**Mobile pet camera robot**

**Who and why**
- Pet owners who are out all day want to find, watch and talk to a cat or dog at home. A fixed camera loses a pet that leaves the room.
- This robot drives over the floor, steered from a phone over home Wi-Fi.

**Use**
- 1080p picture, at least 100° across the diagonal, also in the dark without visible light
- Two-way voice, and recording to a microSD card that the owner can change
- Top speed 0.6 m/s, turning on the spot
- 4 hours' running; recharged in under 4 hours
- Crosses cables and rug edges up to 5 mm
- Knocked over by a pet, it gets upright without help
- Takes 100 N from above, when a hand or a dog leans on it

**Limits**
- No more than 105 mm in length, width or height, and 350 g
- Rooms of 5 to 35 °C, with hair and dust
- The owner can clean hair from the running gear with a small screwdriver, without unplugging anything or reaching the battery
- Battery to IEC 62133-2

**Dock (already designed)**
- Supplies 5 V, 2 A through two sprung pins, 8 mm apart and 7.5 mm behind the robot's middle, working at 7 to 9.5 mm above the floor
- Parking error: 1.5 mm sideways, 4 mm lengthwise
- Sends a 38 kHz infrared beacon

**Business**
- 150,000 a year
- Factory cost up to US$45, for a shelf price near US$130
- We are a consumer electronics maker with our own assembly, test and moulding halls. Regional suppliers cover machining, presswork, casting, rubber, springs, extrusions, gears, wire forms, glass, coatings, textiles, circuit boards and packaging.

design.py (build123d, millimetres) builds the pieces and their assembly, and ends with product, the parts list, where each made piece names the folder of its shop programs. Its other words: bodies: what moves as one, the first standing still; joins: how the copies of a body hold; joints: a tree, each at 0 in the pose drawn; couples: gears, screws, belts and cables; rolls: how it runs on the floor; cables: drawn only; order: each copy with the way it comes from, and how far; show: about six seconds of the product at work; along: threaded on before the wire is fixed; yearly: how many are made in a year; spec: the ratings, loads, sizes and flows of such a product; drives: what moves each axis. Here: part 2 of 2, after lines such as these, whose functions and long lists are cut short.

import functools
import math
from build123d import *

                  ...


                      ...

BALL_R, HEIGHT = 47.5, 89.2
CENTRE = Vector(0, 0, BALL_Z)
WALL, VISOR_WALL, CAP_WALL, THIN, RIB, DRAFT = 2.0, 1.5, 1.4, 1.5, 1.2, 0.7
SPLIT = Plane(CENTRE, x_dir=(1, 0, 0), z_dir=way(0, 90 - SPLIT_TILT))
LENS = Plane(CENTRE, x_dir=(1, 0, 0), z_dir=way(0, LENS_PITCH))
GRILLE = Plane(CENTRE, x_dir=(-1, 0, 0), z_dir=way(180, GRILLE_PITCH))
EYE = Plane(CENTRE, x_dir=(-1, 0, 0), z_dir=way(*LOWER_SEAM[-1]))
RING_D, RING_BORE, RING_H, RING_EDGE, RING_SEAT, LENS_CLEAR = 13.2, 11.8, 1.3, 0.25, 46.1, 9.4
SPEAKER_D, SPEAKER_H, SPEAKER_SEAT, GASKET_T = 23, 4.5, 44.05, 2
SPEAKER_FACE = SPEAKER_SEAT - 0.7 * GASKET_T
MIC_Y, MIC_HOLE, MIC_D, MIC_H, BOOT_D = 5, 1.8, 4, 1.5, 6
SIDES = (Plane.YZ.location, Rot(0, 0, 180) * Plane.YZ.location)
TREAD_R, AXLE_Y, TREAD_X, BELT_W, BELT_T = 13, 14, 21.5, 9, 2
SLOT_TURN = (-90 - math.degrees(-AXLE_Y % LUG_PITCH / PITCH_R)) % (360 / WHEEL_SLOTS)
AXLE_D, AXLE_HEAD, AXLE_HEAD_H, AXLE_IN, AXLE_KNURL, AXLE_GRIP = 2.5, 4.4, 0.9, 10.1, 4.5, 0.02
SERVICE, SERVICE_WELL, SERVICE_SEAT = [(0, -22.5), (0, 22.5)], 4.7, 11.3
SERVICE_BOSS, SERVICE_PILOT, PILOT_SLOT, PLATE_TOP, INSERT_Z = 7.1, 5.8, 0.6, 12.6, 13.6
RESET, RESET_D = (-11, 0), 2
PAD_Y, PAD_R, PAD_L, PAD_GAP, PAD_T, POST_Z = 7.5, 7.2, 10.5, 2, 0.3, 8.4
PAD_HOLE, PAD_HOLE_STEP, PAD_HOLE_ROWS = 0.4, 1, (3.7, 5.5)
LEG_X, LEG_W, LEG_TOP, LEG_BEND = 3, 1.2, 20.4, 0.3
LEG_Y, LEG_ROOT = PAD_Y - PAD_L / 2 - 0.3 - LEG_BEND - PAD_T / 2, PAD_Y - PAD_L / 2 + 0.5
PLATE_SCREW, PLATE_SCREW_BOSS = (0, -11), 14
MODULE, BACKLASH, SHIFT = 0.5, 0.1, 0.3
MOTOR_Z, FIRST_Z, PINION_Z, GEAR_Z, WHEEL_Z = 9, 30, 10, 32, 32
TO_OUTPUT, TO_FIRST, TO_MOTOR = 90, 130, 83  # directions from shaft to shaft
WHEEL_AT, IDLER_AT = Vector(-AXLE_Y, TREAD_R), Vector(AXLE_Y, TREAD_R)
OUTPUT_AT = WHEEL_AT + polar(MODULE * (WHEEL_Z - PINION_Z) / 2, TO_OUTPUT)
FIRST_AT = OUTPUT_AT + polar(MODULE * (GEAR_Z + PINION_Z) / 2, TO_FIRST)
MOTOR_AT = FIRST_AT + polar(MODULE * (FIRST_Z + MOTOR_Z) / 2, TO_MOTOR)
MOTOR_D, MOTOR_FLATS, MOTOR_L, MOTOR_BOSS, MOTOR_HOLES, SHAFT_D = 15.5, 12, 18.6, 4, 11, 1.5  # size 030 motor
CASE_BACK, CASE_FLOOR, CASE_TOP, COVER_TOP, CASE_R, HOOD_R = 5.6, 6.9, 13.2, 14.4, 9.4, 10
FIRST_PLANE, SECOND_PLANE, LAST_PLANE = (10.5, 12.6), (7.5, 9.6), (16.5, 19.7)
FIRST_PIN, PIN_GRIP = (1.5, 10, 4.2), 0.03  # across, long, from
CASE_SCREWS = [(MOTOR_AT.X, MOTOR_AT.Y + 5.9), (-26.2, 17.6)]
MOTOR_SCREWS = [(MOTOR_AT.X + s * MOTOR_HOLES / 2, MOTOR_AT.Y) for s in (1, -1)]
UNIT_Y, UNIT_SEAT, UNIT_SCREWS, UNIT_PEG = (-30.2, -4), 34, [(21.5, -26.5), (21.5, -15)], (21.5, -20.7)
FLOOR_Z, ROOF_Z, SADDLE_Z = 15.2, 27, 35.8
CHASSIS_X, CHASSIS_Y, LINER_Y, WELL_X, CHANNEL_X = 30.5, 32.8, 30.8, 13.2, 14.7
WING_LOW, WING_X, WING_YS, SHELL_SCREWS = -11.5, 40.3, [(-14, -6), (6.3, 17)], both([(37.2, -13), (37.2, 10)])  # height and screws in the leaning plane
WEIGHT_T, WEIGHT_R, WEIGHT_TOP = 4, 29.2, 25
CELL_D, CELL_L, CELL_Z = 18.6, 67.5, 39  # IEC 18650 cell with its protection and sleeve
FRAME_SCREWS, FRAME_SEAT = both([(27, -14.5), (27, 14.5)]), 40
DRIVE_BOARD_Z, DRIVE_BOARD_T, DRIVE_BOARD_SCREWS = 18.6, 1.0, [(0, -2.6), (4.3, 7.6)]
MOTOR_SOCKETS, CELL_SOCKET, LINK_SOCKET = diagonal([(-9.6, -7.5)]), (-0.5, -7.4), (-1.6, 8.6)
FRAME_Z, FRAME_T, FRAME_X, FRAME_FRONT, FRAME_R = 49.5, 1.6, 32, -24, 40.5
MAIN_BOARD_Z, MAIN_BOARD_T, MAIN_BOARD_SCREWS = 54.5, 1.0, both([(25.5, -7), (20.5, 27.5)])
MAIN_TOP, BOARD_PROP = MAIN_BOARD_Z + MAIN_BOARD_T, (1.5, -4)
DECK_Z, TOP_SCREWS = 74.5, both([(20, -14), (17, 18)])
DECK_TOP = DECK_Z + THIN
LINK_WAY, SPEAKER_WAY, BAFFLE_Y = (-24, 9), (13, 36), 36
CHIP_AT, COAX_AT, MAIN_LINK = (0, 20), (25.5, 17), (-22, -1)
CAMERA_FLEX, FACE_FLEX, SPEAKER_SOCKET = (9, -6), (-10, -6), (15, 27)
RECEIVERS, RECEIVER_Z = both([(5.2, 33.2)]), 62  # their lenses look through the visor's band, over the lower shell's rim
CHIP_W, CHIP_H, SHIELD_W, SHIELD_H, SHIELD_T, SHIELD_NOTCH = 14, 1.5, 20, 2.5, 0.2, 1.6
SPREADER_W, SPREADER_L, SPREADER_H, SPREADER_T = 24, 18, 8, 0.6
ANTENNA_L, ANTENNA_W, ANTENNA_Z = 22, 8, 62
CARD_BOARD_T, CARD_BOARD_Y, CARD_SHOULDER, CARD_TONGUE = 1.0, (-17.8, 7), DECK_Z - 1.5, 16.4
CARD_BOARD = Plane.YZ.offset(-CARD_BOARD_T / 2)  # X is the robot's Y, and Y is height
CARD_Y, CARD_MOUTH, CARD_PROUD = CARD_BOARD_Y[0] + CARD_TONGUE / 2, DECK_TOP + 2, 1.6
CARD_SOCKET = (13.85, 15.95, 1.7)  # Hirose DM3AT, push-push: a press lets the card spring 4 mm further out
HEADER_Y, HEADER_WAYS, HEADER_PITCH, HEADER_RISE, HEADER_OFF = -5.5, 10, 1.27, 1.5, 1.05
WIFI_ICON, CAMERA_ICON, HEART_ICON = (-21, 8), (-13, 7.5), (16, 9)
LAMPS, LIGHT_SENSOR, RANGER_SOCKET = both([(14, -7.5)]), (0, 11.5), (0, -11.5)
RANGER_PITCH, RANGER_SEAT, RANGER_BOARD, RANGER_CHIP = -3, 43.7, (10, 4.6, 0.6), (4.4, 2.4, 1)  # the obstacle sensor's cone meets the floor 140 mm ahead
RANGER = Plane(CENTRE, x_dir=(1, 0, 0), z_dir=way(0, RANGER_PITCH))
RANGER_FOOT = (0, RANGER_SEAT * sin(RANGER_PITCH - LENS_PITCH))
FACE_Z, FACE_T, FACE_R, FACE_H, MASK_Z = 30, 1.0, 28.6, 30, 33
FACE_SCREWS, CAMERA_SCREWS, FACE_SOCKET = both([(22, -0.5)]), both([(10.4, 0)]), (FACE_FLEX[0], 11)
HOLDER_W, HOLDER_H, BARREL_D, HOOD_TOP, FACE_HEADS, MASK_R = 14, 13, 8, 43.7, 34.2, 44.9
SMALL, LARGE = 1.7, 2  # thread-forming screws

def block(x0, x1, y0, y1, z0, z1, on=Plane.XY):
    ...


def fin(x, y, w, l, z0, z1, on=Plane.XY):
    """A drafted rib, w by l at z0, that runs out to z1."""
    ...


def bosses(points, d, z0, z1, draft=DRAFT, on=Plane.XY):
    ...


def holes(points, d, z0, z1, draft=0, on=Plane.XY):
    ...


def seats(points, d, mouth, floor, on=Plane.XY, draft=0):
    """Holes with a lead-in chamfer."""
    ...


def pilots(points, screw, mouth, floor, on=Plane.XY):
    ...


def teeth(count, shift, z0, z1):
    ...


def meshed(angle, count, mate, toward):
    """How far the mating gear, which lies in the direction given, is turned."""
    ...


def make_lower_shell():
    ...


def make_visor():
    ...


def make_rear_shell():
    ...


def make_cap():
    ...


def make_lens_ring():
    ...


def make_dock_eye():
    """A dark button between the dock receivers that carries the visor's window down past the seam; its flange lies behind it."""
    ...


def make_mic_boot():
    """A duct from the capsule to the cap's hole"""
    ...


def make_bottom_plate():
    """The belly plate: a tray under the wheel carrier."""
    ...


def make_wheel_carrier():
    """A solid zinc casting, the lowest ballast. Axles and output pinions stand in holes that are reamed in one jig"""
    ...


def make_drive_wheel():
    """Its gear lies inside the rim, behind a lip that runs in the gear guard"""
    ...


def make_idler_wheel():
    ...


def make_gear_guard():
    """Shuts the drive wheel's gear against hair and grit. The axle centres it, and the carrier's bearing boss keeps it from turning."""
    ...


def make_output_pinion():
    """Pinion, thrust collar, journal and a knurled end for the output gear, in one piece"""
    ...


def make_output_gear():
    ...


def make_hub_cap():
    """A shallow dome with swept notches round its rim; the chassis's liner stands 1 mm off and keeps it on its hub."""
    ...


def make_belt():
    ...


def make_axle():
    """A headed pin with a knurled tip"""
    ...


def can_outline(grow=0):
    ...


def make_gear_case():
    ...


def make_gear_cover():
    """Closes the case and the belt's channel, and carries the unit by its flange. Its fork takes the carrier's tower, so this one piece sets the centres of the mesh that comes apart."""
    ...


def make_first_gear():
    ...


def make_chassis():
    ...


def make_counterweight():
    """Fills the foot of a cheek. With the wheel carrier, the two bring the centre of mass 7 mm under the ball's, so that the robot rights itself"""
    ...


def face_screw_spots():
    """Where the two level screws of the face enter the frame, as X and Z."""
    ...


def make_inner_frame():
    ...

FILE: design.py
# ================================================================ Face
def face_outline(inset=0):
    with BuildSketch() as outline:
        Circle(FACE_R - inset)
        Rectangle(80, FACE_H - 2 * inset, mode=Mode.INTERSECT)
        fillet(outline.vertices(), 3 - inset)
    return outline.sketch


def lamp_cells():
    """Outlines of the three icons and of the light sensor's opening."""
    with BuildSketch() as cells:
        with Locations(WIFI_ICON):
            Polygon((0, -3), (3.1, 1), (1.8, 2.2), (0, 2.6), (-1.8, 2.2), (-3.1, 1), align=None)
        with Locations(CAMERA_ICON):
            RectangleRounded(6, 6, 1)
        with Locations(HEART_ICON):
            Polygon((0, -4.2), (3.8, 0.2), (3.8, 2.3), (2, 3.6), (0, 2.6), (-2, 3.6), (-3.8, 2.3), (-3.8, 0.2), align=None)
        with Locations(LIGHT_SENSOR):
            Circle(1.5)
    return cells.sketch


def make_face_mask():
    """Tunnels shape the icons and shade the light sensor; a hood keeps the night lamps' light from the lens; a pedestal holds the obstacle sensor against the visor."""
    board, plate = FACE_Z + FACE_T, MASK_Z + RIB
    with BuildPart() as mask:
        with BuildSketch(Plane.XY.offset(board)):
            add(face_outline())
        extrude(amount=plate - board)
        with BuildSketch(Plane.XY.offset(board)):
            add(face_outline(RIB))
        extrude(amount=MASK_Z - board, mode=Mode.SUBTRACT)
        for cell in lamp_cells().faces():
            extrude(Pos(0, 0, plate) * Face(cell.outer_wire().offset_2d(1.2)), amount=11, dir=(0, 0, 1), taper=DRAFT)
        bosses([(0, 0)], 14.4, plate, HOOD_TOP)
        add(Solid.make_sphere(MASK_R, Plane.YZ, angle1=-90), mode=Mode.INTERSECT)
        for cell in lamp_cells().faces():
            extrude(Pos(0, 0, MASK_Z) * cell, amount=13, dir=(0, 0, 1), taper=DRAFT, mode=Mode.SUBTRACT)
        with BuildPart():
            seat, (w, l, t) = Plane(LENS.location.inverse() * RANGER.location), RANGER_BOARD
            add(fin(RANGER_FOOT[0], RANGER_FOOT[1] + 0.3, w + 2.8, l + 0.2, plate - 0.5, MASK_R))
            add(block(-20, 20, -10, 10, RANGER_SEAT + t, 60, seat), mode=Mode.SUBTRACT)
            add(block(-w / 2 - 0.1, w / 2 + 0.1, -10, 10, RANGER_SEAT, 60, seat), mode=Mode.SUBTRACT)
        add(fin(RANGER_FOOT[0], RANGER_FOOT[1] + 0.5, w, l - 2.4, MASK_Z, RANGER_SEAT - 3.5), mode=Mode.SUBTRACT)
        holes(LAMPS, 7, MASK_Z, plate)
        holes([(0, 0)], 12, MASK_Z, HOOD_TOP - RIB, DRAFT)
        seats([(0, 0)], BARREL_D + 0.2, HOOD_TOP - RIB, HOOD_TOP + 1)
        bosses(CAMERA_SCREWS, 3.8, MASK_Z + 0.5, board, 0)
        bosses([(x, y - 0.75) for x, y in FACE_SCREWS], 4.8, MASK_Z + 0.5, board, 0)
        bosses(CAMERA_SCREWS, 3.8, plate - 0.5, plate + 4.5)
        with BuildPart():  # wedge pads under the level screws' heads
            bosses([(x, y - 1.2) for x, y in FACE_SCREWS], 4.4, plate - 0.5, plate + 2, 0)
            add(block(-40, 40, 0, 80, FACE_HEADS, 60, Plane(LENS.location.inverse() * Plane.XZ.location)), mode=Mode.SUBTRACT)
        with BuildSketch(Plane.XY.offset(board)):
            with Locations([(x, y - 0.75) for x, y in FACE_SCREWS]):
                SlotCenterToCenter(1, SMALL + 0.2, rotation=90)
        extrude(amount=6, mode=Mode.SUBTRACT)
        pilots(CAMERA_SCREWS, SMALL, board, plate + 3.4)
    return mask.part


def make_ranger_boot():
    """Grips the obstacle sensor and presses on the visor, so that no light gets from emitter to receiver across the 0.6 mm between them."""
    w, l, h = RANGER_CHIP
    with BuildPart() as boot:
        with BuildSketch():
            RectangleRounded(w + 2, l + 1.8, 1)
        extrude(amount=h + 0.75)
        add(block(-0.47 * w, 0.47 * w, -0.47 * l, 0.47 * l, 0, h), mode=Mode.SUBTRACT)  # stretched 6%
        holes(both([(1.45, 0)]), 1.3, 0, h + 1)
    return boot.part


def make_diffuser():
    with BuildPart() as film:
        with BuildSketch() as outline:
            add(face_outline(RIB + 0.3))
            with Locations((-2, 3.5)):
                Rectangle(46, 20, align=(Align.CENTER, Align.MIN), mode=Mode.INTERSECT)
            Rectangle(HOLDER_W + 2, HOLDER_H + 3, mode=Mode.SUBTRACT)
        extrude(amount=0.25)
    return film.part


def foam_ring(outside, inside):
    with BuildPart() as ring:
        with BuildSketch():
            Circle(outside / 2)
            Circle(inside / 2, mode=Mode.SUBTRACT)
        extrude(amount=GASKET_T)
    return ring.part


def make_lens_gasket():
    return foam_ring(BARREL_D + 6.6, BARREL_D + 0.6)


def make_speaker_gasket():
    return foam_ring(SPEAKER_D - 0.4, SPEAKER_D - 6)


def make_cell_pad():
    with BuildPart() as pad:
        with BuildSketch():
            RectangleRounded(40, 7, 1)
        extrude(amount=GASKET_T)
    return pad.part


# ================================================================ Boards and their metal
def make_drive_board():
    with BuildPart() as board:
        with BuildSketch() as outline:
            Rectangle(2 * WELL_X - 0.6, 57)
            with Locations(diagonal([(CASE_BACK - 0.4 + 10, UNIT_Y[1] + 0.4 - 20)])):
                Rectangle(20, 40, mode=Mode.SUBTRACT)
            fillet(outline.vertices(), 1)
            with Locations(DRIVE_BOARD_SCREWS):
                Circle(SMALL / 2 + 0.15, mode=Mode.SUBTRACT)
            with Locations(both([(LEG_X, LEG_Y)])):
                Circle(LEG_W / 2 + 0.15, mode=Mode.SUBTRACT)
        extrude(amount=DRIVE_BOARD_T)
    return board.part


def make_main_board():
    with BuildPart() as board:
        with BuildSketch() as outline:
            Circle(FRAME_R - 1)
            with Locations((0, FRAME_FRONT + 2)):
                Rectangle(2 * FRAME_X - 6, 80, align=(Align.CENTER, Align.MIN), mode=Mode.INTERSECT)
            with Locations((LINK_WAY[0] - 3, LINK_WAY[1])):
                Rectangle(12, 4.6, mode=Mode.SUBTRACT)
            with Locations((SPEAKER_WAY[0], SPEAKER_WAY[1] + 3)):
                Rectangle(5, 10, mode=Mode.SUBTRACT)
            with Locations((0, BAFFLE_Y + 1.4)):
                Rectangle(2.2, 10, mode=Mode.SUBTRACT)
            fillet(outline.vertices(), 0.8)
            with Locations(TOP_SCREWS):
                Circle(3, mode=Mode.SUBTRACT)
            with Locations(MAIN_BOARD_SCREWS):
                Circle(SMALL / 2 + 0.15, mode=Mode.SUBTRACT)
        extrude(amount=MAIN_BOARD_T)
    return board.part


def make_card_board():
    """Stands on the main board, and lifts the card's socket and the microphone through the deck."""
    y0, y1 = CARD_BOARD_Y
    with BuildPart() as board:
        with BuildSketch() as outline:
            Polygon((y0, MAIN_TOP), (y1, MAIN_TOP), (y1, DECK_Z), (2 * MIC_Y - y1, DECK_Z), (2 * MIC_Y - y1, CARD_SHOULDER), (y0 + CARD_TONGUE, CARD_SHOULDER),
                    (y0 + CARD_TONGUE, CARD_MOUTH + 0.8), (y0, CARD_MOUTH + 0.8), align=None)
            with Locations((CARD_Y, CARD_MOUTH + 1)):  # a notch for the finger
                Rectangle(10.6, 3.4, mode=Mode.SUBTRACT)
            fillet(outline.vertices(), 0.6)
        extrude(amount=CARD_BOARD_T)
    return board.part


def make_face_board():
    with BuildPart() as board:
        with BuildSketch():
            add(face_outline())
            RectangleRounded(HOLDER_W + 0.6, HOLDER_H + 0.6, 0.8, mode=Mode.SUBTRACT)
            with Locations(FACE_SCREWS + CAMERA_SCREWS):
                Circle(1.15, mode=Mode.SUBTRACT)
        extrude(amount=FACE_T)
    return board.part


def pad_outline():
    with BuildSketch() as outline:
        with Locations((0, PAD_Y)):
            Circle(PAD_R)
        with Locations((PAD_GAP / 2, PAD_Y)):
            Rectangle(PAD_R, PAD_L, align=(Align.MIN, Align.CENTER), mode=Mode.INTERSECT)
        fillet(outline.vertices(), 0.3)
        # Two rows of four pinholes, and one between their outer ends
        spots = [(PAD_GAP / 2 + (k + 0.7) * PAD_HOLE_STEP, y) for k in range(4) for y in PAD_HOLE_ROWS]
        with Locations(spots + [(PAD_GAP / 2 + 4.4 * PAD_HOLE_STEP, sum(PAD_HOLE_ROWS) / 2)]):
            Circle(PAD_HOLE / 2, mode=Mode.SUBTRACT)
    return outline.sketch


def make_left_pad():
    """A charging pad, with its leg."""
    with BuildPart() as pad:
        extrude(pad_outline(), amount=PAD_T)
        with BuildSketch(Plane.YZ.offset(LEG_X)) as leg:
            out, top = LEG_Y - PAD_T / 2, LEG_TOP - POST_Z + PAD_T
            Polygon((out, 0), (LEG_ROOT, 0), (LEG_ROOT, PAD_T), (out + PAD_T, PAD_T), (out + PAD_T, top), (out, top), align=None)
            fillet(leg.vertices().sort_by_distance((out, 0, 0))[0], LEG_BEND + PAD_T)
            fillet(leg.vertices().sort_by_distance((out + PAD_T, PAD_T, 0))[0], LEG_BEND)
        extrude(amount=LEG_W / 2, both=True)
    return pad.part


def make_right_pad():
    with BuildPart() as pad:
        add(make_left_pad())
        mirror(about=Plane.YZ, mode=Mode.REPLACE)
    return pad.part


def channel(wide, high, t, long):
    """A sheet bent to a U with an inside radius of one thickness, open toward +Z and running along Y."""
    with BuildPart() as part:
        with BuildSketch(Plane.XZ):
            with Locations((0, high)):
                RectangleRounded(wide, 2 * high, 2 * t)
                RectangleRounded(wide - 2 * t, 2 * (high - t), t, mode=Mode.SUBTRACT)
            Rectangle(2 * wide, 2 * high, mode=Mode.INTERSECT)
        extrude(amount=long / 2, both=True)
    return part.part


def make_shield():
    with BuildPart() as shield:
        with PolarLocations(0, 2, angular_range=180):
            add(channel(SHIELD_W, SHIELD_H, SHIELD_T, SHIELD_W - SHIELD_NOTCH))
    return shield.part


def make_heat_spreader():
    return channel(SPREADER_W, SPREADER_H, SPREADER_T, SPREADER_L)


# ================================================================ Bought parts
def make_screw(d, length, head, high, point):
    with BuildPart() as screw:
        with BuildSketch(Plane.XZ):
            Polygon((0, -length), (0.1 * d if point else 0.38 * d, -length), (d / 2, (0.8 if point else 0.12) * d - length), (d / 2, 0), (head / 2, 0),
                    (head / 2, high / 2), (head / 3, high), (0, high), align=None)
        revolve(axis=Axis.Z)
        with Locations((0, 0, high)):
            for turn in (0, 90):
                Box(0.55 * head, 0.12 * head, 1.1 * high, rotation=(0, 0, turn), mode=Mode.SUBTRACT)
    return screw.part


def make_tube(outside, inside, z0, z1):
    with BuildPart() as tube:
        bosses([(0, 0)], outside, z0, z1, 0)
        if inside:
            holes([(0, 0)], inside, z0, z1)
    return tube.part


def make_pin(d, length):
    with BuildPart() as pin:
        bosses([(0, 0)], d, 0, length, 0)
        chamfer(pin.edges().filter_by(GeomType.CIRCLE), d / 10)
    return pin.part


def make_slab(w, l, h):
    with BuildPart() as slab:
        Box(w, l, h, align=(Align.CENTER, Align.CENTER, Align.MIN))
    return slab.part


def make_motor():
    """The can with its encoder board and two Hall sensors."""
    with BuildPart() as motor:
        extrude(can_outline(), amount=-MOTOR_L)
        bosses([(0, 0)], MOTOR_BOSS, 0, 1, 0)
        with BuildSketch(Plane.XY.offset(-MOTOR_L)):
            RectangleRounded(MOTOR_D - 1, MOTOR_FLATS, 2)
        extrude(amount=-1)
        with PolarLocations(5, 2, start_angle=0, angular_range=180):
            add(block(-0.7, 0.7, -1.5, 1.5, -MOTOR_L - 3, -MOTOR_L))
        holes([(0, 0)], SHAFT_D + 0.04, 2, -MOTOR_L - 2)
        holes(both([(MOTOR_HOLES / 2, 0)]), 1.6, 0, -2.6)
    return motor.part


def make_motor_shaft():
    """The shaft as its maker supplies it, with the brass pinion and the encoder's magnet."""
    tip = FIRST_PLANE[1] + 0.2 - CASE_BACK
    with BuildPart() as shaft:
        bosses([(0, 0)], SHAFT_D, -MOTOR_L - 3.4, tip + 0.1, 0)
        teeth(MOTOR_Z, SHIFT, FIRST_PLANE[0] - 0.2 - CASE_BACK, tip)
        bosses([(0, 0)], 7, -MOTOR_L - 3.2, -MOTOR_L - 1.2, 0)
    return shaft.part


def make_cell_pack():
    with BuildPart() as pack:
        with Locations(Plane.YZ.location):
            Cylinder(CELL_D / 2, CELL_L)
        chamfer(pack.edges().filter_by(GeomType.CIRCLE), 0.5)
        add(block(14, 31, -2.2, 2.2, CELL_D / 2 - 1, CELL_D / 2 + 2).rotate(Axis.X, 48))  # protection board
    return pack.part


def make_camera():
    """Sensor board, switched infrared filter, holder and lens."""
    with BuildPart() as camera:
        with BuildSketch(Plane.XY.offset(FACE_Z)):
            RectangleRounded(25, HOLDER_H + 2, 1)
            with Locations(CAMERA_SCREWS):
                Circle(SMALL / 2 + 0.1, mode=Mode.SUBTRACT)
        extrude(amount=-1)
        with BuildSketch(Plane.XY.offset(FACE_Z)):
            RectangleRounded(HOLDER_W, HOLDER_H, 1)
        extrude(amount=MASK_Z - 0.5 - FACE_Z)
        bosses([(0, 0)], 11, FACE_Z, 39, 0)
        bosses([(0, 0)], BARREL_D, FACE_Z, 45.1, 0)
        holes([(0, 0)], 5.2, 45.2, 44.6, 55)
        with Locations((0, 0, 41.3)):
            Sphere(3.9)
    return camera.part


def make_speaker():
    with BuildPart() as speaker:
        with BuildSketch(Plane.XZ):
            r = SPEAKER_D / 2
            Polygon((0, -SPEAKER_H), (5.5, -SPEAKER_H), (5.5, -2.8), (r - 2, -2.2), (r, -1.6), (r, 0), (r - 2.5, 0), (r - 3, -0.7), (4, -1.3), (0, -0.7), align=None)
        revolve(axis=Axis.Z)
    return speaker.part


FLEX_END = 4.5  # from the middle of its socket to where a flat flex can bend
SH, PH = (1, 2, 2.9, 4.25, 6.3), (2, 3.9, 4.5, 6, 8)  # JST series: pitch, length over the end pins' span, width, height, mated height


def socket_length(series, ways):
    return series[0] * (ways - 1) + series[1] + (series is SH)


def plug_nose(series, ways, grip=0):
    """The part of a plug that enters its socket, with its key."""
    x, y = socket_length(series, ways) / 2 - 0.6 + grip, series[2] / 2 - 0.55 + grip
    return block(-x, x, -y, y, 1, series[3]).fuse(block(-0.4, 0.4, 0, y + 0.3, 1, series[3]))


def make_socket(series, ways):
    with BuildPart() as socket:
        add(make_slab(socket_length(series, ways), series[2], series[3]))
        add(plug_nose(series, ways), mode=Mode.SUBTRACT)
    return socket.part


def make_plug(series, ways):
    with BuildPart() as plug:
        add(plug_nose(series, ways, 0.02))
        with Locations((0, 0, series[3])):
            add(make_slab(socket_length(series, ways), series[2] - 0.4, series[4] - series[3]))
    return plug.part


def make_flex_socket(ways):
    """Hirose FH12; the flex enters from -Y."""
    with BuildPart() as socket:
        add(make_slab(ways / 2 + 4.1, 5.6, 2))
        add(block(-ways / 4 - 0.3, ways / 4 + 0.3, -3, -0.5, 0.7, 1), mode=Mode.SUBTRACT)
    return socket.part


def make_flex_end(ways):
    """The stiffened end of a flat flex, as it lies in its socket."""
    with BuildPart() as end:
        add(block(-ways / 4 - 0.25, ways / 4 + 0.25, -FLEX_END, -0.5, 0.69, 1.01))
    return end.part


def make_card_socket():
    """Holds a microSD card, 11 x 15 x 0.8; its mouth is at the origin, toward +Y, and its contacts press on the card."""
    w, l, h = CARD_SOCKET
    with BuildPart() as socket:
        add(block(-w / 2, w / 2, -l, 0, 0, h))
        add(block(-5.55, 5.55, CARD_PROUD - 15 - 0.9, 0, 0.52, 1.28), mode=Mode.SUBTRACT)
    return socket.part


def make_card_header():
    """The body of a right-angled pin header, in the corner between two boards; its pins are left off"""
    return make_slab(2 * HEADER_OFF, HEADER_WAYS * HEADER_PITCH, HEADER_RISE + 0.2)


def make_microphone():
    """A capsule whose two pins straddle the card board's edge."""
    with BuildPart() as microphone:
        bosses([(0, 0)], MIC_D, 0, MIC_H, 0)
        add([block(x - 0.2, x + 0.2, -0.2, 0.2, -2.8, 0) for x, _ in both([(CARD_BOARD_T / 2 + 0.2, 0)])])
    return microphone.part


def make_processor():
    """LQFP-128, 16 mm over its leads."""
    with BuildPart() as chip:
        add(make_slab(CHIP_W, CHIP_W, CHIP_H))
        with PolarLocations(0, 2, angular_range=180):
            add(make_slab(CHIP_W + 2, CHIP_W - 1.4, 0.3))
    return chip.part


def make_ranger():
    with BuildPart() as ranger:
        add(make_slab(*RANGER_BOARD))
        with Locations((0, 0, RANGER_BOARD[2])):
            add(make_slab(*RANGER_CHIP))
    return ranger.part


def make_reset_switch():
    with BuildPart() as switch:
        add(make_slab(2.5, 3, 1.2))
        bosses([(0, 0)], 1.5, 1, 1.6, 0)
    return switch.part


def make_receiver():
    """Vishay Minicast on its three legs; the lens looks along +Y."""
    eye = RECEIVER_Z - MAIN_TOP
    with BuildPart() as receiver:
        add(block(-2.5, 2.5, -1.4, 1.4, eye - 4.3, eye + 2.65))
        add([block(x - 0.25, x + 0.25, -0.2, 0.2, 0, eye) for x in (-2.54, 0, 2.54)])
        with Locations((0, 1.4, eye)):
            Sphere(2)
    return receiver.part


# ================================================================ Places
def on_level(points, z, turn=0):
    return [Pos(x, y, z) * Rot(0, 0, turn) for x, y in points]


def in_sides(at, z=0, turn=0):
    return [side * Pos(*tuple(at)[:2], z) * Rot(0, 0, turn) for side in SIDES]


def copies(name, *numbers):
    return [f"{name}-{n}" for n in numbers]


def up_to(name, last, first=1):
    return copies(name, *range(first, last + 1))


OUTPUT_TURN = TO_OUTPUT + (SLOT_TURN + 180 / WHEEL_Z - TO_OUTPUT) * WHEEL_Z / PINION_Z
FIRST_TURN = meshed(OUTPUT_TURN, GEAR_Z, PINION_Z, TO_FIRST)
PINION_TURN = meshed(FIRST_TURN, FIRST_Z, MOTOR_Z, TO_MOTOR)
DRIVE_TOP = DRIVE_BOARD_Z + DRIVE_BOARD_T
FLIP = Rot(180, 0, 0)
X, UP, DOWN, BACK = (1, 0, 0), (0, 0, 1), (0, 0, -1), (0, 1, 0)
TREADS = (("left", 1, 1), ("right", -1, 2))  # side, its sign along X, the number of its copies
RATIO = FIRST_Z / MOTOR_Z * GEAR_Z / PINION_Z * WHEEL_Z / PINION_Z
MOTOR = "brushed DC motor 030, 3.7 V 19000 rpm 0.9 W, with 9-tooth brass pinion and two-channel Hall encoder"


def made(name, material, finish, **more):
    return {name: {"folder": name.lower().replace(" ", "_"), "material": material, "finish": finish, **more}}


def bought(name, what, finish=None, grams=None, **more):
    return {name: {"bought": what, **({"finish": finish} if finish else {}), **({"grams": grams} if grams else {}), **more}}


def hinge(name, s, at):
    return {"name": name, "type": "hinge", "on": "body", "moves": name, "at": [s * TREAD_X, s * at.X, at.Y], "axis": X}


def put(names, toward, travel=30, **more):
    return {"put": [names] if isinstance(names, str) else names, "from": list(toward), "travel": travel, **more}


def lead(d, finish, *points):
    return {"d": d, "finish": finish, "through": [["body", list(p), list(along)] for p, along in points]}


def cell_core(aside, finish):
    (x, y), gap = CELL_SOCKET, -CELL_D / 2 - 1.2
    return lead(1, finish, ((x + aside, y, DRIVE_TOP + PH[4]), UP), ((x + aside, gap, CELL_Z - 2.3), UP), ((x + aside, gap, CELL_Z), UP),
                ((x + 7.5, -8.3, 46 - aside), X), ((14, -7.9, 45.9 - aside), X))


def motor_core(s, aside, finish):
    """From the plug, up between cell and motor, and over onto the motor's tail."""
    x, y, top, tail = s * MOTOR_SOCKETS[0][0], s * (MOTOR_SOCKETS[0][1] + aside - 1), MOTOR_AT.Y + MOTOR_FLATS / 2, s * (CASE_BACK - MOTOR_L - 0.5 + aside)
    gap, loop_r = -s * (CELL_D / 2 + 1), (-MOTOR_AT.X - CELL_D / 2 - 1) / 2
    return lead(0.9, finish, ((x, y, DRIVE_TOP + SH[4]), UP), (((x + tail) / 2, gap, MOTOR_AT.Y), UP), ((tail, gap, top + 0.5), UP),
                ((tail, gap - s * loop_r, top + 0.5 + loop_r), (0, -s, 0)), ((tail, s * MOTOR_AT.X, top + 0.5), DOWN), ((tail, s * MOTOR_AT.X, top), DOWN))


def flex_lead(finish, socket, *points):
    """A flat flex that comes down in front of its socket on the main board, and runs straight in."""
    x, y, z = *socket, MAIN_TOP + 0.85
    return lead(0.3, finish, *points, ((x, y - FLEX_END - 4.5, z + 3), DOWN), ((x, y - FLEX_END - 1.5, z), BACK), ((x, y - FLEX_END, z), BACK))


def drive_unit_steps(s, n):
    out, pair = (s, 0, 0), (2 * n - 1, 2 * n)
    return {"group": f"drive unit {n}", "steps": [
        {"put": [f"Gear case-{n}"]}, put(f"First pin-{n}", out, 15), put([f"Motor-{n}", f"Motor shaft-{n}"], (-s, 0, 0), 15),
        put(copies("Motor screw", *pair), out, 15), put(f"First gear-{n}", out, 15),
        put(f"Gear cover-{n}", out, 15), put(copies("Small screw", *pair), out, 15)]}


def wheel_steps(s, n):
    out, pair = (s, 0, 0), (n, n + 2)
    return [put(f"Gear guard-{n}", out, 10), put(f"Output gear-{n}", UP, 20), put(f"Output pinion-{n}", out, 20),
            put([f"Drive wheel-{n}", f"Idler wheel-{n}"], out, 20), put(copies("Axle", *pair), out), put(copies("Hub cap", *pair), out, 15),
            {"put": [f"Belt-{n}"], "in_place": "wound"}]  # the closed belt is stretched over both wheels from the side


WHITE, BLACK = "#f1efea plastic", "#141416 plastic"
LEAN, FORWARD = tuple(SPLIT.z_dir), tuple(LENS.z_dir)
PLUG_TOP = MAIN_TOP + SH[4]
DRIVE_PARTS = ["Motor socket-1", "Motor socket-2", "Cell socket-1", "Link socket-1"]
MAIN_PARTS = ["Processor-1", "Link socket-2", "Audio socket-1", "Camera socket-1", "Face socket-1", "Coax socket-1", "Dock receiver-1", "Dock receiver-2"]
CARD_PARTS = ["Card socket-1", "Card header-1", "Microphone-1"]

product = {
    "name": "Enabot EBO SE mobile pet camera robot",
    "yearly": 150000,
    "pieces": {
        **made("Lower shell", "PC-ABS", WHITE), **made("Visor", "PC", "#0b0b0d plastic"), **made("Rear shell", "PC-ABS", WHITE), **made("Cap", "PC-ABS", WHITE),
        **made("Lens ring", "aluminium 6061-T6", "polished aluminium"), **made("Dock eye", "PC", "#241418 plastic"), **made("Mic boot", "silicone", "black rubber"),
        **made("Wheel carrier", "zinc", "zinc"), **made("Gear guard", "PA6", "#3c3f45 plastic"), **made("Output pinion", "brass C360", "brass"),
        **made("Bottom plate", "PC-ABS", WHITE), **made("Drive wheel", "acetal (POM)", BLACK), **made("Idler wheel", "acetal (POM)", BLACK),
        **made("Hub cap", "acetal (POM)", "#26262a plastic"), **made("Belt", "silicone", "black rubber"), **made("Axle", "stainless steel 304", "stainless steel"),  # cold-drawn, with a yield of at least 420 MPa
        **made("Gear case", "acetal (POM)", "#3c3f45 plastic"), **made("Gear cover", "PA6", BLACK),
        **made("First gear", "PA6", "#e9e2c8 plastic"), **made("Output gear", "acetal (POM)", "white plastic"),
        **made("Chassis", "PC-ABS", BLACK), **made("Inner frame", "PC-ABS", "#55585e plastic"), **made("Counterweight", "steel DC01", "zinc steel"),
        **made("Face mask", "ABS", BLACK), **made("Diffuser", "PC", "white plastic"), **made("Ranger boot", "silicone", "black rubber"),
        **made("Lens gasket", "foam", "black foam"), **made("Speaker gasket", "foam", "black foam"), **made("Cell pad", "foam", "black foam"),
        **made("Drive board", "FR4", "green"), **made("Main board", "FR4", "green"), **made("Face board", "FR4", "green"), **made("Card board", "FR4", "green"),
        **made("Left pad", "brass C260", "gold"), **made("Right pad", "brass C260", "gold"),
        **made("Shield", "nickel silver", "nickel"), **made("Heat spreader", "aluminium 5052-H32", "aluminium"),
        **bought("Motor", MOTOR, "zinc steel", 11, threads=[{"male": False, "d": 1.6, "pitch": 0.35, "from": [x, y, 0], "to": [x, y, -2.6]} for x, y in both([(MOTOR_HOLES / 2, 0)])]),
        **bought("Motor shaft", MOTOR, "brass", 1.2),
        **bought("First pin", "ISO2338 1.5x10"),
        **bought("Cell pack", "18650 lithium-ion cell pack 3.7 V 2500 mAh with protection board and thermistor", "#2a62c4 plastic", 47),
        **bought("Camera", "camera module 1080p, 118 degree lens, switched infrared filter, 3.3 V 0.25 W", "#0c1210 plastic", 4),
        **bought("Ranger", "time-of-flight module VL53L0X on a flex tail, 3.3 V", BLACK, 0.15),
        **bought("Lens window", "cover glass 11.7 x 0.7", "clear", 0.2, material="glass"),
        **bought("Speaker", "speaker 23 mm, 8 ohm 1 W", "blackened steel", 3.5), **bought("Microphone", "electret microphone 4 x 1.5, with pins", "aluminium", 0.1),
        **bought("Antenna", "flex antenna 2.4 and 5 GHz, self-adhesive", BLACK, 0.3),
        **bought("Processor", "video processor Allwinner V3s with 64 MB, LQFP-128, 0.6 W", BLACK, 0.7), **bought("Thermal pad", "thermal pad 10 x 10 x 1", "grey rubber", 0.3, material="silicone"),
        **bought("Card header", "pin header 1.27 mm, 10 ways, right-angled", BLACK, 0.2),
        **bought("Card socket", "microSD socket Hirose DM3AT, push-push", "nickel", 0.5), **bought("Memory card", "microSD card 16 GB", BLACK, 0.25),
        **bought("Dock receiver", "infrared receiver TSOP38238, 38 kHz, 3.3 V", "#241418 plastic", 0.3),
        **bought("Reset switch", "tactile switch B3U-1000P", "nickel", 0.1),  # pressed with a pin through the bottom plate
        **bought("Coax socket", "U.FL coaxial socket with its plug", "gold", 0.1),  # one block; the plug snaps on from above with the main board's other plugs
        **bought("Camera socket", "flex connector FH12, 16 ways", "ivory plastic", 0.2), **bought("Face socket", "flex connector FH12, 10 ways", "ivory plastic", 0.15),
        **bought("Ranger socket", "flex connector FH12, 6 ways", "ivory plastic", 0.1), **bought("Ranger flex end", "stiffened end of a flat flex, 6 ways", "amber plastic", 0.01),
        **bought("Camera flex end", "stiffened end of a flat flex, 16 ways", "amber plastic", 0.02), **bought("Face flex end", "stiffened end of a flat flex, 10 ways", "blue plastic", 0.02),
        **bought("Motor socket", "JST SH header, 6 ways, 1 A", "ivory plastic", 0.15), **bought("Motor plug", "JST SH plug, 6 ways, 1 A", "white plastic", 0.1),
        **bought("Link socket", "JST SH header, 4 ways, 1 A", "ivory plastic", 0.1), **bought("Link plug", "JST SH plug, 4 ways, 1 A", "white plastic", 0.1),
        **bought("Audio socket", "JST SH header, 2 ways, 1 A", "ivory plastic", 0.1), **bought("Audio plug", "JST SH plug, 2 ways, 1 A", "white plastic", 0.1),
        **bought("Cell socket", "JST PH header, 3 ways, 2 A", "ivory plastic", 0.2), **bought("Cell plug", "JST PH plug, 3 ways, 2 A", "white plastic", 0.2),
        # Both kinds of machine screw come with a locking patch, which their standard names leave out
        **bought("Service screw", "ISO7045 M2x5", "copper"), **bought("Insert", "INSERT M2x3"), **bought("Motor screw", "ISO7045 M1.6x3"),
        **bought("Small screw", "TAPPING 1.7x6"), **bought("Camera screw", "TAPPING 1.7x8"), **bought("Face screw", "TAPPING 1.7x10"),
        **bought("Body screw", "TAPPING 2x7"), **bought("Top screw", "TAPPING 2x8"),
    },
    "bodies": {"body": ["Chassis-1"], **{f"{side} {name}": members for side, s, n in TREADS for name, members in (
        ("tread", [f"Drive wheel-{n}", f"Hub cap-{n}"]), ("idler", [f"Idler wheel-{n}", f"Hub cap-{n + 2}"]), ("output gear", [f"Output pinion-{n}", f"Output gear-{n}"]),
        ("first gear", [f"First gear-{n}"]), ("rotor", [f"Motor shaft-{n}"]))}},
    "joins": [
        *[[f"{a}-{n}", f"{b}-{n}", "press"] for n in (1, 2) for a, b in (
            ("First pin", "Gear case"), ("Output pinion", "Output gear"), ("Hub cap", "Drive wheel"),
            ("Motor plug", "Motor socket"), ("Link plug", "Link socket"), ("Face flex end", "Face socket"))],
        *[[f"Hub cap-{n + 2}", f"Idler wheel-{n}", "press"] for n in (1, 2)],
        *[[axle, "Wheel carrier-1", "press"] for axle in up_to("Axle", 4)],
        *[[insert, "Chassis-1", "press"] for insert in up_to("Insert", 2)],  # knurled, and melted in hot
        *[[name, "Chassis-1", "glue"] for name in (*up_to("Counterweight", 2), "Left pad-1", "Right pad-1")],
        *[[name, "Drive board-1", "solder"] for name in (*DRIVE_PARTS, "Reset switch-1", "Left pad-1", "Right pad-1")],
        *[[name, "Main board-1", "solder"] for name in (*MAIN_PARTS, "Shield-1", "Card header-1")],
        *[[name, "Card board-1", "solder"] for name in CARD_PARTS],
        ["Face socket-2", "Face board-1", "solder"], ["Ranger socket-1", "Face board-1", "solder"],
        ["Audio plug-1", "Audio socket-1", "press"], ["Camera flex end-1", "Camera socket-1", "press"], ["Ranger flex end-1", "Ranger socket-1", "press"],
        ["Cell plug-1", "Cell socket-1", "press"], ["Memory card-1", "Card socket-1", "press"],  # card and all plugs are held by sprung contacts and pull out by hand
        ["Thermal pad-1", "Processor-1", "glue"],  # only tacky, and squeezed a fifth by the shield
        ["Heat spreader-1", "Shield-1", "glue"], ["Diffuser-1", "Face mask-1", "glue"], ["Lens gasket-1", "Face mask-1", "glue"],
        ["Lens ring-1", "Visor-1", "glue"], ["Lens window-1", "Visor-1", "glue"], ["Antenna-1", "Inner frame-1", "glue"], ["Dock eye-1", "Lower shell-1", "glue"],
        ["Speaker gasket-1", "Speaker-1", "glue"], ["Speaker gasket-1", "Lower shell-1", "glue"], ["Cell pad-1", "Inner frame-1", "glue"],
        ["Ranger-1", "Face mask-1", "glue"], ["Ranger boot-1", "Ranger-1", "press"], ["Mic boot-1", "Visor-1", "press"], ["Microphone-1", "Mic boot-1", "press"], ["Cap-1", "Visor-1", "snap"],
    ],

    "joints": [hinge(f"{side} {name}", s, at) for side, s, n in TREADS for name, at in (
        ("tread", WHEEL_AT), ("idler", IDLER_AT), ("output gear", OUTPUT_AT), ("first gear", FIRST_AT), ("rotor", MOTOR_AT))],
    "couples": [couple for side, s, n in TREADS for couple in (
        {"follows": f"{side} output gear", "drive": f"{side} tread", "ratio": WHEEL_Z / PINION_Z, "between": [f"Output pinion-{n}", f"Drive wheel-{n}"]},
        {"follows": f"{side} first gear", "drive": f"{side} output gear", "ratio": -GEAR_Z / PINION_Z, "between": [f"First gear-{n}", f"Output gear-{n}"]},
        {"follows": f"{side} rotor", "drive": f"{side} first gear", "ratio": -FIRST_Z / MOTOR_Z, "between": [f"Motor shaft-{n}", f"First gear-{n}"]},
        {"follows": f"{side} idler", "drive": f"{side} tread", "between": [f"Idler wheel-{n}", f"Drive wheel-{n}"], "belt": f"Belt-{n}"})],
    # 0.5 mN m at the motor, 1.1 at the driver's limit of 0.67 A, through gears that pass 73%; 2900 degrees a second is 0.6 m/s on the belt's middle line, 16500 rpm at the motor
    "drives": [{"joint": f"{side} tread", "by": [f"Motor-{n}", f"Motor shaft-{n}"], "rated": round(0.0005 * RATIO * 0.73, 4), "peak": round(0.0011 * RATIO * 0.73, 4),
                "speed": 2900, "brake": False} for side, s, n in TREADS],
    "rolls": {"along": [0, -1, 0], "wheels": [[f"{side} tread", f"Drive wheel-{n}"] for side, s, n in TREADS]},
    # Rails: dock 5 V 2 A -> pads -> reverse-polarity transistor -> Schottky diode -> system rail, 4.6 V. The dock also shuts the cell's path switch, so the adapter feeds the robot,
    #     and the switching charger (1 A, 3 h) sees the cell alone and ends by the cell's own current
    #   cell, 3.7 V, 2 A at most, with its protection -> cell lead -> 2 A resettable fuse -> on-off latch -> path switch -> system rail, 3.4 to 4.2 V
    #   system rail, 1.34 A at most: dual H-bridge, limited to 0.67 A a side -> a 0.5 A resettable fuse for each motor -> its lead, which also takes 3.3 V to the encoder and two channels back
    #   3.3 V, 20 mA, regulator on the drive board: motion controller, inertial sensor, encoders
    #   system rail, 0.6 A, switched, by the link lead with the serial line: main board -> 3.3 V, 3.0 V, 1.8 V and 1.2 V for processor, flash, Wi-Fi and dock receivers;
    #     header -> card board with card and microphone; amplifier -> speaker lead; antenna coax; camera flex; face flex for icons, night lamps and light sensor, and on by the ranger's flex
    # Stop: the reset switch holds the controller in reset, and a resistor then pulls the bridge's sleep pin low, whatever the program did. A stall, a lost link or the watchdog
    #   drops the same pin. Tilted, the controller rocks the robot with its treads before it gives up. There are no brakes.
    # Off: after two presses the controller lets the latch go, which leaves only leakage on the cell; the robot is shipped so, and one press or the dock wakes it.
    "cables": [
        *[motor_core(s, aside, finish) for s in (1, -1) for aside, finish in enumerate(("grey PVC", "black PVC", "red PVC"))],  # encoder, minus, plus
        cell_core(-1.1, "red PVC"), cell_core(0, "black PVC"), cell_core(1.1, "yellow PVC"),  # plus, minus, thermistor
        lead(1.6, "black PVC", ((*LINK_SOCKET, DRIVE_TOP + SH[4]), UP), ((LINK_SOCKET[0], 10.5, 35), UP), ((LINK_SOCKET[0], 10.5, 39.5), UP), ((-7.2, LINK_WAY[1], 45.3), (-1, 0, 0)),
             ((-18.5, LINK_WAY[1], 45.3), (-1, 0, 0)), ((*LINK_WAY, 50.8), UP), ((*LINK_WAY, PLUG_TOP), UP), ((-23, 4, PLUG_TOP + 5.1), (0.2, -1, 0)), ((*MAIN_LINK, PLUG_TOP), DOWN)),
        lead(1.2, "red PVC", (GRILLE.from_local_coords((-8.5, 4, SPEAKER_FACE - 2.3)), (0.3, -0.6, 0.7)), ((*SPEAKER_WAY, FRAME_Z + 1), UP), ((*SPEAKER_WAY, PLUG_TOP), UP),
             ((14, 31.5, PLUG_TOP + 4.5), (0.2, -1, 0)), ((*SPEAKER_SOCKET, PLUG_TOP), DOWN)),
        lead(0.8, "grey PVC", ((FRAME_X + 0.5, ANTENNA_L / 2 - 1, ANTENNA_Z), BACK), ((FRAME_X + 0.5, 16, ANTENNA_Z - 1), (0, 1, -0.3)), ((29.5, 23.5, MAIN_TOP + 3.5), (-1, 0.2, -0.2)),
             ((COAX_AT[0], COAX_AT[1] + 3, MAIN_TOP + 2), (0, -1, 0)), ((COAX_AT[0], COAX_AT[1] + 1.3, MAIN_TOP + 2), (0, -1, 0))),
        # Camera and face flexes stand in arches, with 9 mm to spare for drawing their ends back and plugging them
        flex_lead("amber plastic", CAMERA_FLEX, (LENS.from_local_coords((CAMERA_FLEX[0], HOLDER_H / 2 + 1, FACE_Z - 0.5)), LENS.y_dir), ((CAMERA_FLEX[0], -20, 66), BACK)),
        flex_lead("white plastic", FACE_FLEX, (LENS.from_local_coords((FACE_SOCKET[0], FACE_SOCKET[1] + FLEX_END, FACE_Z - 0.85)), LENS.y_dir), ((FACE_FLEX[0], -19, 70), BACK)),
        lead(0.3, "amber plastic", (RANGER.from_local_coords((0, -RANGER_BOARD[1] / 2, RANGER_SEAT + 0.3)), -RANGER.y_dir), ((0, -38, 30.5), (0, 1, -0.1)),
             (LENS.from_local_coords((0, RANGER_SOCKET[1] - FLEX_END, FACE_Z - 0.85)), LENS.y_dir)),
    ],
    "order": [
        *[drive_unit_steps(s, n) for side, s, n in TREADS],
        {"group": "drive board", "steps": [{"put": ["Drive board-1"]}, put(DRIVE_PARTS, UP, 10), put("Reset switch-1", DOWN, 10)]},
        {"group": "chassis", "steps": [
            {"put": ["Chassis-1"]}, put([*up_to("Insert", 2), "Left pad-1", "Right pad-1"], DOWN), put("Counterweight-1", X, 20), put("Counterweight-2", (-1, 0, 0), 20),
            put("@drive board", UP), put(copies("Small screw", 5, 6), UP), put("@drive unit 1", UP, 40), put("@drive unit 2", UP, 40), put(up_to("Body screw", 4), UP),
            put(["Motor plug-1", "Motor plug-2", "Link plug-1"], UP)]},
        {"group": "speaker", "steps": [{"put": ["Speaker-1"]}, put("Speaker gasket-1", GRILLE.z_dir, 10)]},
        {"group": "face board", "steps": [{"put": ["Face board-1"]}, put(["Face socket-2", "Ranger socket-1"], -LENS.z_dir, 10)]},
        {"group": "face", "steps": [
            {"put": ["Face mask-1"]}, put("Diffuser-1", -LENS.z_dir, 10), put("@face board", -LENS.z_dir, 10), put("Camera-1", -LENS.z_dir, 25),
            put(up_to("Camera screw", 2), -LENS.z_dir, 15), put("Lens gasket-1", FORWARD, 10), put("Ranger-1", RANGER.z_dir, 10), put("Ranger boot-1", RANGER.z_dir, 10),
            put("Ranger flex end-1", -LENS.y_dir, 5), put("Face flex end-2", LENS.y_dir, 5)]},
        {"group": "frame", "steps": [{"put": ["Inner frame-1"]}, put("Cell pad-1", DOWN), put("Antenna-1", X, 10), put("@face", FORWARD), put(up_to("Face screw", 2), (0, -1, 0))]},
        {"group": "card board", "steps": [{"put": ["Card board-1"]}, put("Card socket-1", X, 10), put("Card header-1", (-1, 0, 0), 10), put("Microphone-1", UP, 10)]},
        {"group": "main board", "steps": [
            {"put": ["Main board-1"]}, put(MAIN_PARTS, UP, 10), put("Thermal pad-1", UP, 10), put("Shield-1", UP, 10), put("Heat spreader-1", UP, 10), put("@card board", UP, 10)]},
        {"group": "visor", "steps": [{"put": ["Visor-1"]}, put("Lens ring-1", FORWARD, 10), put("Lens window-1", FORWARD, 10)]},
        {"group": "wheel set", "steps": [{"put": ["Bottom plate-1"]}, put("Wheel carrier-1", UP), put("Small screw-11", UP), *wheel_steps(1, 1), *wheel_steps(-1, 2)]},
        {"put": ["Lower shell-1"]},
        {"put": ["@speaker"], "path": [list(-GRILLE.z_dir * 12), [0, 0, 50]]},
        put("@chassis", UP, 60), put(up_to("Body screw", 8, 5), LEAN, 50), put("Cell plug-1", UP, 40), put("Cell pack-1", UP, 40),
        put("@frame", UP, 40), put(up_to("Body screw", 12, 9), UP, 45),
        put("@main board", UP), put(up_to("Small screw", 10, 7), UP), put(["Link plug-2", "Audio plug-1"], UP),
        put(["Camera flex end-1", "Face flex end-1"], (0, -1, 0), 4),  # every lead is plugged in the open; the visor carries none
        put("Dock eye-1", EYE.y_dir, 20),
        put("@visor", LEAN, 60), put("Rear shell-1", UP), put(up_to("Top screw", 4), UP), put(["Mic boot-1", "Memory card-1"], UP), put("Cap-1", UP),
        put("@wheel set", DOWN), put(up_to("Service screw", 2), DOWN, 20),
    ],
    "show": [{"light": True, "seconds": 0.5}, {"move": {"roll": 160}, "seconds": 1.5},
             {"move": {"roll": 90}, "seconds": 0.8}, {"move": {"roll": 220}, "seconds": 1.2}, {"move": {"roll": 0}, "seconds": 2}],
    "spec": {"size": [2 * BALL_R, 2 * BALL_R, HEIGHT], "grams": 282, "volts": 3.7, "watts": 2, "run_hours": 4,
             "loads": [{"on": "Cap-1", "newtons": 100, "way": DOWN, "at": [0, 0, HEIGHT]}]},  # a hand or a dog leans on it
}

if __name__ == "__main__":
    small, camera_screw, face_screw = (make_screw(SMALL, length, 3.2, 1.4, True) for length in (6, 8, 10))
    body_screw, top_screw = (make_screw(LARGE, length, 3.8, 1.65, True) for length in (7, 8))
    service_screw, motor_screw = make_screw(2, 5, 4, 1.6, False), make_screw(1.6, 3, 3.2, 1.3, False)
    belt, drive_wheel, idler_wheel, hub_cap, axle = make_belt(), make_drive_wheel(), make_idler_wheel(), make_hub_cap(), make_axle()
    case, cover, first_gear, output_gear = make_gear_case(), make_gear_cover(), make_first_gear(), make_output_gear()
    motor, shaft, weight = make_motor(), make_motor_shaft(), make_counterweight()
    guard, output_pinion = make_gear_guard(), make_output_pinion()
    motor_places = on_level(MOTOR_SOCKETS[:1], DRIVE_TOP, 90) + on_level(MOTOR_SOCKETS[1:], DRIVE_TOP, 270)
    link_places = on_level([LINK_SOCKET], DRIVE_TOP, 90) + on_level([MAIN_LINK], MAIN_TOP)
    lens = LENS.location
    face_places = [Pos(*FACE_FLEX, MAIN_TOP), lens * Pos(*FACE_SOCKET, FACE_Z) * FLIP]
    ranger_socket = lens * Pos(*RANGER_SOCKET, FACE_Z) * Rot(0, 180, 0)
    card_mouth = CARD_BOARD.location * Pos(CARD_Y, CARD_MOUTH, CARD_BOARD_T)
    antenna_wall = Pos(FRAME_X, 0, FRAME_Z + FRAME_T - 0.5) * Rot(0, -DRAFT, 0) * Plane.YZ.location
    assembly = Compound(children=[
        Location() * make_lower_shell(),  # Lower shell-1
        Location() * make_visor(),  # Visor-1
        Location() * make_rear_shell(),  # Rear shell-1
        Location() * make_cap(),  # Cap-1
        lens * Pos(0, 0, RING_SEAT) * make_lens_ring(),  # Lens ring-1
        lens * Pos(0, 0, RING_SEAT) * make_tube(RING_BORE - 0.1, 0, 0, 0.7),  # Lens window-1
        EYE.location * make_dock_eye(),  # Dock eye-1
        Location() * make_bottom_plate(),  # Bottom plate-1
        Location() * make_wheel_carrier(),  # Wheel carrier-1
        *[place * guard for place in in_sides(WHEEL_AT)],  # Gear guard
        *[place * output_pinion for place in in_sides(OUTPUT_AT, 0, OUTPUT_TURN)],  # Output pinion
        *[Plane.YZ.location * Pos(0, TREAD_R, s * TREAD_X) * belt for s in (1, -1)],  # Belt
        *[place * drive_wheel for place in in_sides(WHEEL_AT, 0, SLOT_TURN)],  # Drive wheel
        *[place * idler_wheel for place in in_sides(IDLER_AT, 0, -SLOT_TURN)],  # Idler wheel
        *[place * hub_cap for place in in_sides(WHEEL_AT) + in_sides(IDLER_AT)],  # Hub cap
        *[place * axle for place in in_sides(WHEEL_AT, AXLE_IN) + in_sides(IDLER_AT, AXLE_IN)],  # Axle
        *[place * FLIP * service_screw for place in on_level(SERVICE, SERVICE_SEAT)],  # Service screw
        *[place * FLIP * make_tube(3, 2, -3, 0) for place in on_level(SERVICE, INSERT_Z)],  # Insert
        Location() * make_chassis(),  # Chassis-1
        *[Pos(CENTRE) * Plane.YZ.offset(s * (CHASSIS_X + WEIGHT_T / 2) - WEIGHT_T / 2).location * weight for s in (1, -1)],  # Counterweight
        Pos(0, 0, POST_Z - PAD_T) * make_left_pad(),  # Left pad-1
        Pos(0, 0, POST_Z - PAD_T) * make_right_pad(),  # Right pad-1
        *[side * case for side in SIDES],  # Gear case
        *[side * cover for side in SIDES],  # Gear cover
        *[place * motor for place in in_sides(MOTOR_AT, CASE_BACK)],  # Motor
        *[place * shaft for place in in_sides(MOTOR_AT, CASE_BACK, PINION_TURN)],  # Motor shaft
        *[place * first_gear for place in in_sides(FIRST_AT, 0, FIRST_TURN)],  # First gear
        *[place * output_gear for place in in_sides(OUTPUT_AT, 0, OUTPUT_TURN)],  # Output gear
        *[place * make_pin(*FIRST_PIN[:2]) for place in in_sides(FIRST_AT, FIRST_PIN[2])],  # First pin
        *[side * place * motor_screw for side in SIDES for place in on_level(MOTOR_SCREWS, CASE_FLOOR)],  # Motor screw
        *[side * place * small for side in SIDES for place in on_level(CASE_SCREWS, COVER_TOP)],  # Small screw
        *[place * small for place in on_level(DRIVE_BOARD_SCREWS, DRIVE_TOP) + on_level(MAIN_BOARD_SCREWS, MAIN_TOP) + on_level([PLATE_SCREW], FLOOR_Z)],  # Small screw
        *[place * body_screw for place in on_level(diagonal(UNIT_SCREWS), UNIT_SEAT + 1.6)],  # Body screw
        *[SPLIT.location * place * body_screw for place in on_level(SHELL_SCREWS, WING_LOW + THIN)],  # Body screw
        *[place * body_screw for place in on_level(FRAME_SCREWS, FRAME_SEAT + THIN)],  # Body screw
        *[place * top_screw for place in on_level(TOP_SCREWS[:2], DECK_TOP) + on_level(TOP_SCREWS[2:], DECK_TOP + THIN)],  # Top screw
        Pos(0, 0, DRIVE_BOARD_Z) * make_drive_board(),  # Drive board-1
        Pos(*RESET, DRIVE_BOARD_Z) * FLIP * make_reset_switch(),  # Reset switch-1
        *[place * make_socket(SH, 6) for place in motor_places],  # Motor socket
        *[place * make_plug(SH, 6) for place in motor_places],  # Motor plug
        Pos(*CELL_SOCKET, DRIVE_TOP) * make_socket(PH, 3),  # Cell socket-1
        Pos(*CELL_SOCKET, DRIVE_TOP) * make_plug(PH, 3),  # Cell plug-1
        *[place * make_socket(SH, 4) for place in link_places],  # Link socket
        *[place * make_plug(SH, 4) for place in link_places],  # Link plug
        Pos(0, 0, CELL_Z) * make_cell_pack(),  # Cell pack-1
        Pos(0, 0, FRAME_Z - GASKET_T) * make_cell_pad(),  # Cell pad-1
        Location() * make_inner_frame(),  # Inner frame-1
        Pos(0, 0, MAIN_BOARD_Z) * make_main_board(),  # Main board-1
        Pos(*CHIP_AT, MAIN_TOP) * make_processor(),  # Processor-1
        Pos(*CHIP_AT, MAIN_TOP + CHIP_H) * make_slab(10, 10, 1),  # Thermal pad-1
        Pos(*CHIP_AT, MAIN_TOP + SHIELD_H) * FLIP * make_shield(),  # Shield-1
        Pos(*CHIP_AT, MAIN_TOP + SHIELD_H) * make_heat_spreader(),  # Heat spreader-1
        CARD_BOARD.location * make_card_board(),  # Card board-1
        Pos(-CARD_BOARD_T / 2 - HEADER_OFF, HEADER_Y, MAIN_TOP) * make_card_header(),  # Card header-1
        card_mouth * make_card_socket(),  # Card socket-1
        card_mouth * Pos(0, CARD_PROUD - 7.5, 0.5) * make_slab(11, 15, 0.8),  # Memory card-1
        Pos(*COAX_AT, MAIN_TOP) * make_slab(2.6, 2.6, 2.5),  # Coax socket-1
        Pos(*CAMERA_FLEX, MAIN_TOP) * make_flex_socket(16),  # Camera socket-1
        Pos(*CAMERA_FLEX, MAIN_TOP) * make_flex_end(16),  # Camera flex end-1
        *[place * make_flex_socket(10) for place in face_places],  # Face socket
        *[place * make_flex_end(10) for place in face_places],  # Face flex end
        Pos(*SPEAKER_SOCKET, MAIN_TOP) * make_socket(SH, 2),  # Audio socket-1
        Pos(*SPEAKER_SOCKET, MAIN_TOP) * make_plug(SH, 2),  # Audio plug-1
        *[place * make_receiver() for place in on_level(RECEIVERS, MAIN_TOP)],  # Dock receiver
        lens * make_face_mask(),  # Face mask-1
        lens * Pos(0, 0, MASK_Z - 0.25) * make_diffuser(),  # Diffuser-1
        lens * Pos(0, 0, FACE_Z) * make_face_board(),  # Face board-1
        ranger_socket * make_flex_socket(6),  # Ranger socket-1
        ranger_socket * make_flex_end(6),  # Ranger flex end-1
        RANGER.location * Pos(0, 0, RANGER_SEAT) * make_ranger(),  # Ranger-1
        RANGER.location * Pos(0, 0, RANGER_SEAT + RANGER_BOARD[2]) * make_ranger_boot(),  # Ranger boot-1
        lens * make_camera(),  # Camera-1
        lens * Pos(0, 0, HOOD_TOP) * make_lens_gasket(),  # Lens gasket-1
        *[lens * place * FLIP * camera_screw for place in on_level(CAMERA_SCREWS, FACE_Z - 1)],  # Camera screw
        *[Plane.XZ.location * place * face_screw for place in on_level(face_screw_spots(), FACE_HEADS)],  # Face screw
        GRILLE.location * Pos(0, 0, SPEAKER_FACE) * make_speaker(),  # Speaker-1
        GRILLE.location * Pos(0, 0, SPEAKER_FACE) * make_speaker_gasket(),  # Speaker gasket-1
        Pos(0, MIC_Y, DECK_TOP) * make_mic_boot(),  # Mic boot-1
        Pos(0, MIC_Y, DECK_Z) * make_microphone(),  # Microphone-1
        antenna_wall * Pos(0, ANTENNA_Z - FRAME_Z - FRAME_T + 0.5) * make_slab(ANTENNA_L, ANTENNA_W, 0.2),  # Antenna-1
    ])
